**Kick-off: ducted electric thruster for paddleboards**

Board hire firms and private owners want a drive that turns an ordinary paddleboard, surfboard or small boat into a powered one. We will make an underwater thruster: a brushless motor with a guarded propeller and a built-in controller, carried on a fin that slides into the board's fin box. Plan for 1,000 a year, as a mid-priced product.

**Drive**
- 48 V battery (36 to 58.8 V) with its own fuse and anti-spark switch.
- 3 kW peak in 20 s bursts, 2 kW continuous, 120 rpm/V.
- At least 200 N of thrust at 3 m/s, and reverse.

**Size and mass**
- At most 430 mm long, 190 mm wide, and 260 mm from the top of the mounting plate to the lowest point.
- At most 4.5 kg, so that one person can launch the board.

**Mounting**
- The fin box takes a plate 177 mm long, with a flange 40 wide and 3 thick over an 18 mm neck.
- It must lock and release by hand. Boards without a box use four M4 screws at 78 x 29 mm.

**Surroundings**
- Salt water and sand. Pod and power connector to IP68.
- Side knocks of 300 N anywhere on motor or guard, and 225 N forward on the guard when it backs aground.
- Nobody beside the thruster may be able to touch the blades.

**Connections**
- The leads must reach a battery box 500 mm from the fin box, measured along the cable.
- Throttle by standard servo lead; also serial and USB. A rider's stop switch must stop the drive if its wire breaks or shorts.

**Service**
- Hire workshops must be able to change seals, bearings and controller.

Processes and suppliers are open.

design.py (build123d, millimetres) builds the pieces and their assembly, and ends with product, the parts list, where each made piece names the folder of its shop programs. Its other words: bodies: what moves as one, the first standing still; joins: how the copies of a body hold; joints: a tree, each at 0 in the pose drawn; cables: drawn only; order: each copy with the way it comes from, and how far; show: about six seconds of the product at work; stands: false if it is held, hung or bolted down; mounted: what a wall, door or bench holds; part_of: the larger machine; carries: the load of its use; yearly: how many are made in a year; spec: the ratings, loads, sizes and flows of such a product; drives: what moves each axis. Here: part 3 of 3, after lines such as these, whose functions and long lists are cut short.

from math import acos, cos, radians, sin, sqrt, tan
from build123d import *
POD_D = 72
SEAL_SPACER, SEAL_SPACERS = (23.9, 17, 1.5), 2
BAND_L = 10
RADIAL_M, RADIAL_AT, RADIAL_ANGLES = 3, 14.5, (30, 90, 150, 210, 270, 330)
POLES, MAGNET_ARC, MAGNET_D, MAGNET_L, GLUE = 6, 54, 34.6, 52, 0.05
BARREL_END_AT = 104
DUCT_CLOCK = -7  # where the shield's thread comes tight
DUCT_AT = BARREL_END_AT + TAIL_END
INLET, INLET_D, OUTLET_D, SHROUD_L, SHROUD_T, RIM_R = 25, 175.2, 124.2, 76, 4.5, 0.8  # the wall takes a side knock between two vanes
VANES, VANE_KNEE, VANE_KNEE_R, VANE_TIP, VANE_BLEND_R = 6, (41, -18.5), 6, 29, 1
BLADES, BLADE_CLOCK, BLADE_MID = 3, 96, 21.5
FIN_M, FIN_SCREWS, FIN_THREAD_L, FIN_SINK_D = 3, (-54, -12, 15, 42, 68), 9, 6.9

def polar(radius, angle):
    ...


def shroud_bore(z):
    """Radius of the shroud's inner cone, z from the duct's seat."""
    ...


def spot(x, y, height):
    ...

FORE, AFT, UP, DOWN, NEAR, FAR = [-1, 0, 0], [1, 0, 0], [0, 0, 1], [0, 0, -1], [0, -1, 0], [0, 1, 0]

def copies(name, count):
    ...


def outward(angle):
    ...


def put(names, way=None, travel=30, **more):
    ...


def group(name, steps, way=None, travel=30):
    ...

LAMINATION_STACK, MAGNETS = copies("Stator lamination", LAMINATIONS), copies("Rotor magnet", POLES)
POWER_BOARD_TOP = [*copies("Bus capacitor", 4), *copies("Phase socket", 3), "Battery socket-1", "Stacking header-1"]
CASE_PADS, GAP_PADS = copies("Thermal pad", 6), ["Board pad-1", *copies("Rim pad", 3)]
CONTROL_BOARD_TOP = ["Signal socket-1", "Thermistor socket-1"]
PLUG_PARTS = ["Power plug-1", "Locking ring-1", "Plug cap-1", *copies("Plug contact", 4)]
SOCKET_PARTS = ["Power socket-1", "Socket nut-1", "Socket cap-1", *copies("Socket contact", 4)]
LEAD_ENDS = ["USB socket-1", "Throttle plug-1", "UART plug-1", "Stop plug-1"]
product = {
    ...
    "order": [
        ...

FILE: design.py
        # Rotor and shield go in as one, between centres: the front centre reaches the shaft through the open barrel, and keeps the magnets off the teeth.
        # On the bench a tube through the seal bore presses the rear bearing on by its inner ring. The room between the seals is filled with marine grease.
        *group("rotor", [put("Shaft-1"), *[put(name, FORE, 95) for name in ("Balance ring-2", "Rotor core-1", "Balance ring-1")],
                         *[put(name, outward(k * 360 / POLES), 12) for k, name in enumerate(MAGNETS)], put("Rotor banding-1", in_place="wound"),
                         put(["Bearing inner ring-1", "Bearing outer ring-1"], FORE, 12),
                         *group("rear end", [put("Rear shield-1"), put(["Bearing inner ring-2", "Bearing outer ring-2"], FORE, 30),
                                             put("Bore circlip-1", FORE, 22), put("Housing O-ring-3", FORE, 15)], AFT, 115),
                         put("Shaft O-ring-1", AFT, 60), *[put(name, AFT, 80) for name in ("Lip seal-1", *copies("Seal spacer", SEAL_SPACERS), "Lip seal-2")],
                         put("Seal circlip-1", AFT, 60), put("Seal sleeve-1", AFT, 85)], AFT, 105),
        *group("front end", [put("Bulkhead-1"), put("Dowel-1", UP, 12), put("Housing O-ring-1", FORE, 8), put("Housing O-ring-2", AFT, 8),
                             put("Wave spring-1", AFT, 25), put([*copies("Pin grommet", 3), "Lead grommet-1"], AFT, 15)], FORE, 55),
        *[put(name, outward(a), 12) for name, a in zip(copies("Radial screw", 6), RADIAL_ANGLES)],
        put("Test screw O-ring-1", AFT, 15), put("Test screw-1", AFT, 20),
        put(copies("Pin sleeve", 3), FORE, 40), put(CASE_PADS, FORE, 20), put(GAP_PADS, FORE, 20), put(copies("Board spacer", 4), FORE, 20),
        *group("power stage", [put("Power board-1"), put(copies("MOSFET", 6), AFT, 5), put(POWER_BOARD_TOP, FORE, 10)], FORE, 20),
        put(copies("Long pillar", 4), FORE, 45),
        *group("control stage", [put("Control board-1"), put("Stacking socket-1", AFT, 5), put(CONTROL_BOARD_TOP, FORE, 5)], FORE, 15),
        put(copies("Board screw", 4), FORE, 10), put("Thermistor plug-1", FORE, 10),
        # The harness is built and tested on its gland. Its short inner ends go down the housing's entry and out of its mouth, and there get their two plugs.
        put("Signal plug-1", FORE, 10), put("Battery plug-1", FORE, 30),
        *group("nose", [put("Front housing-1"),
                        *group("gland", [put("Cable gland-1"), put("Gland insert-1", DOWN, 8), put("Cable potting-1", in_place="poured"),
                                         put("Gland O-ring-1", UP, 22), put("Cable boot-1", UP, 20)], UP, 45),
                        put("Gland screw-1", AFT, 85)], FORE, 60),
        put(copies("Bonded seal", 4), FORE, 45), put(copies("Nose screw", 4), FORE, 150),  # 2 N m; the controller room is leak-tested through the last hole
        *group("duct", [put("Duct shroud-1"), put("Vaned hub-1", FORE, 15)], AFT, 90),
        put(copies("Duct washer", 4), AFT, 105), put(copies("Duct screw", 4), AFT, 115),
        put("Drive pin-1", outward(BLADE_CLOCK), 20), put("Propeller-1", AFT, 100),
        put("Propeller washer-1", AFT, 60), put("Propeller nut-1", AFT, 60),  # greased, and 2 N m over its own drag
        *group("fin", [put("Fin-1"), put("Mounting plate-1", UP, 15), put(copies("Plate screw", len(FIN_SCREWS)), UP, 20)], UP, 30),
        put(copies("Fin bolt", 3), FAR, 30), put(copies("Fin nut", 3), NEAR, 15), put("Retaining key-1", FAR, 55),
        put(PLUG_PARTS, AFT), put(LEAD_ENDS, UP), put(SOCKET_PARTS, UP),
        put(["Long flag-1", *copies("Flag", 3)], in_place="tied"),  # each is folded round its lead and stuck to itself
    ],
    "show": [{"move": {"propeller": -360}, "seconds": 1.5}, {"move": {"propeller": -2520}, "seconds": 3, "steady": True}, {"move": {"propeller": -1800}, "seconds": 1.5}],
    "stands": False,
    # The board's fin box holds the plate. The socket comes loose with the thruster, and is mounted only later, in the battery box's wall
    "mounted": ["Mounting plate-1", "Power socket-1"],
    "part_of": "paddleboard",
    # Thrust: about 230 N at 3 m/s, and 360 N at a standstill on the peak current. The duct guards the propeller, and is pushed as when it runs aground astern
    "carries": [{"on": ["Propeller-1"], "newtons": 360, "way": FORE}, {"on": ["Duct shroud-1"], "newtons": 225, "way": FORE}],
    "spec": {
        "grams": 3900,
        "volts": 48, "watts": 3000,
        "ip": 68,  # pod and power plug only; the signal plugs belong in a dry box
        "loads": [{"joint": "propeller", "newton_metres": 5},
                  {"on": "Motor barrel-1", "newtons": 300, "way": FAR, "at": spot(BARREL_END_AT - BAND_L, -POD_D / 2, 0)},  # knocks from the side
                  # on a vane's tip; between two vanes the rim bears about 420 N
                  {"on": "Duct shroud-1", "newtons": 300, "way": FAR,
                   "at": spot(DUCT_AT + VANE_TIP, *polar(shroud_bore(VANE_TIP) + SHROUD_T, DUCT_CLOCK + 180 + 180 / VANES))}],
    },
}
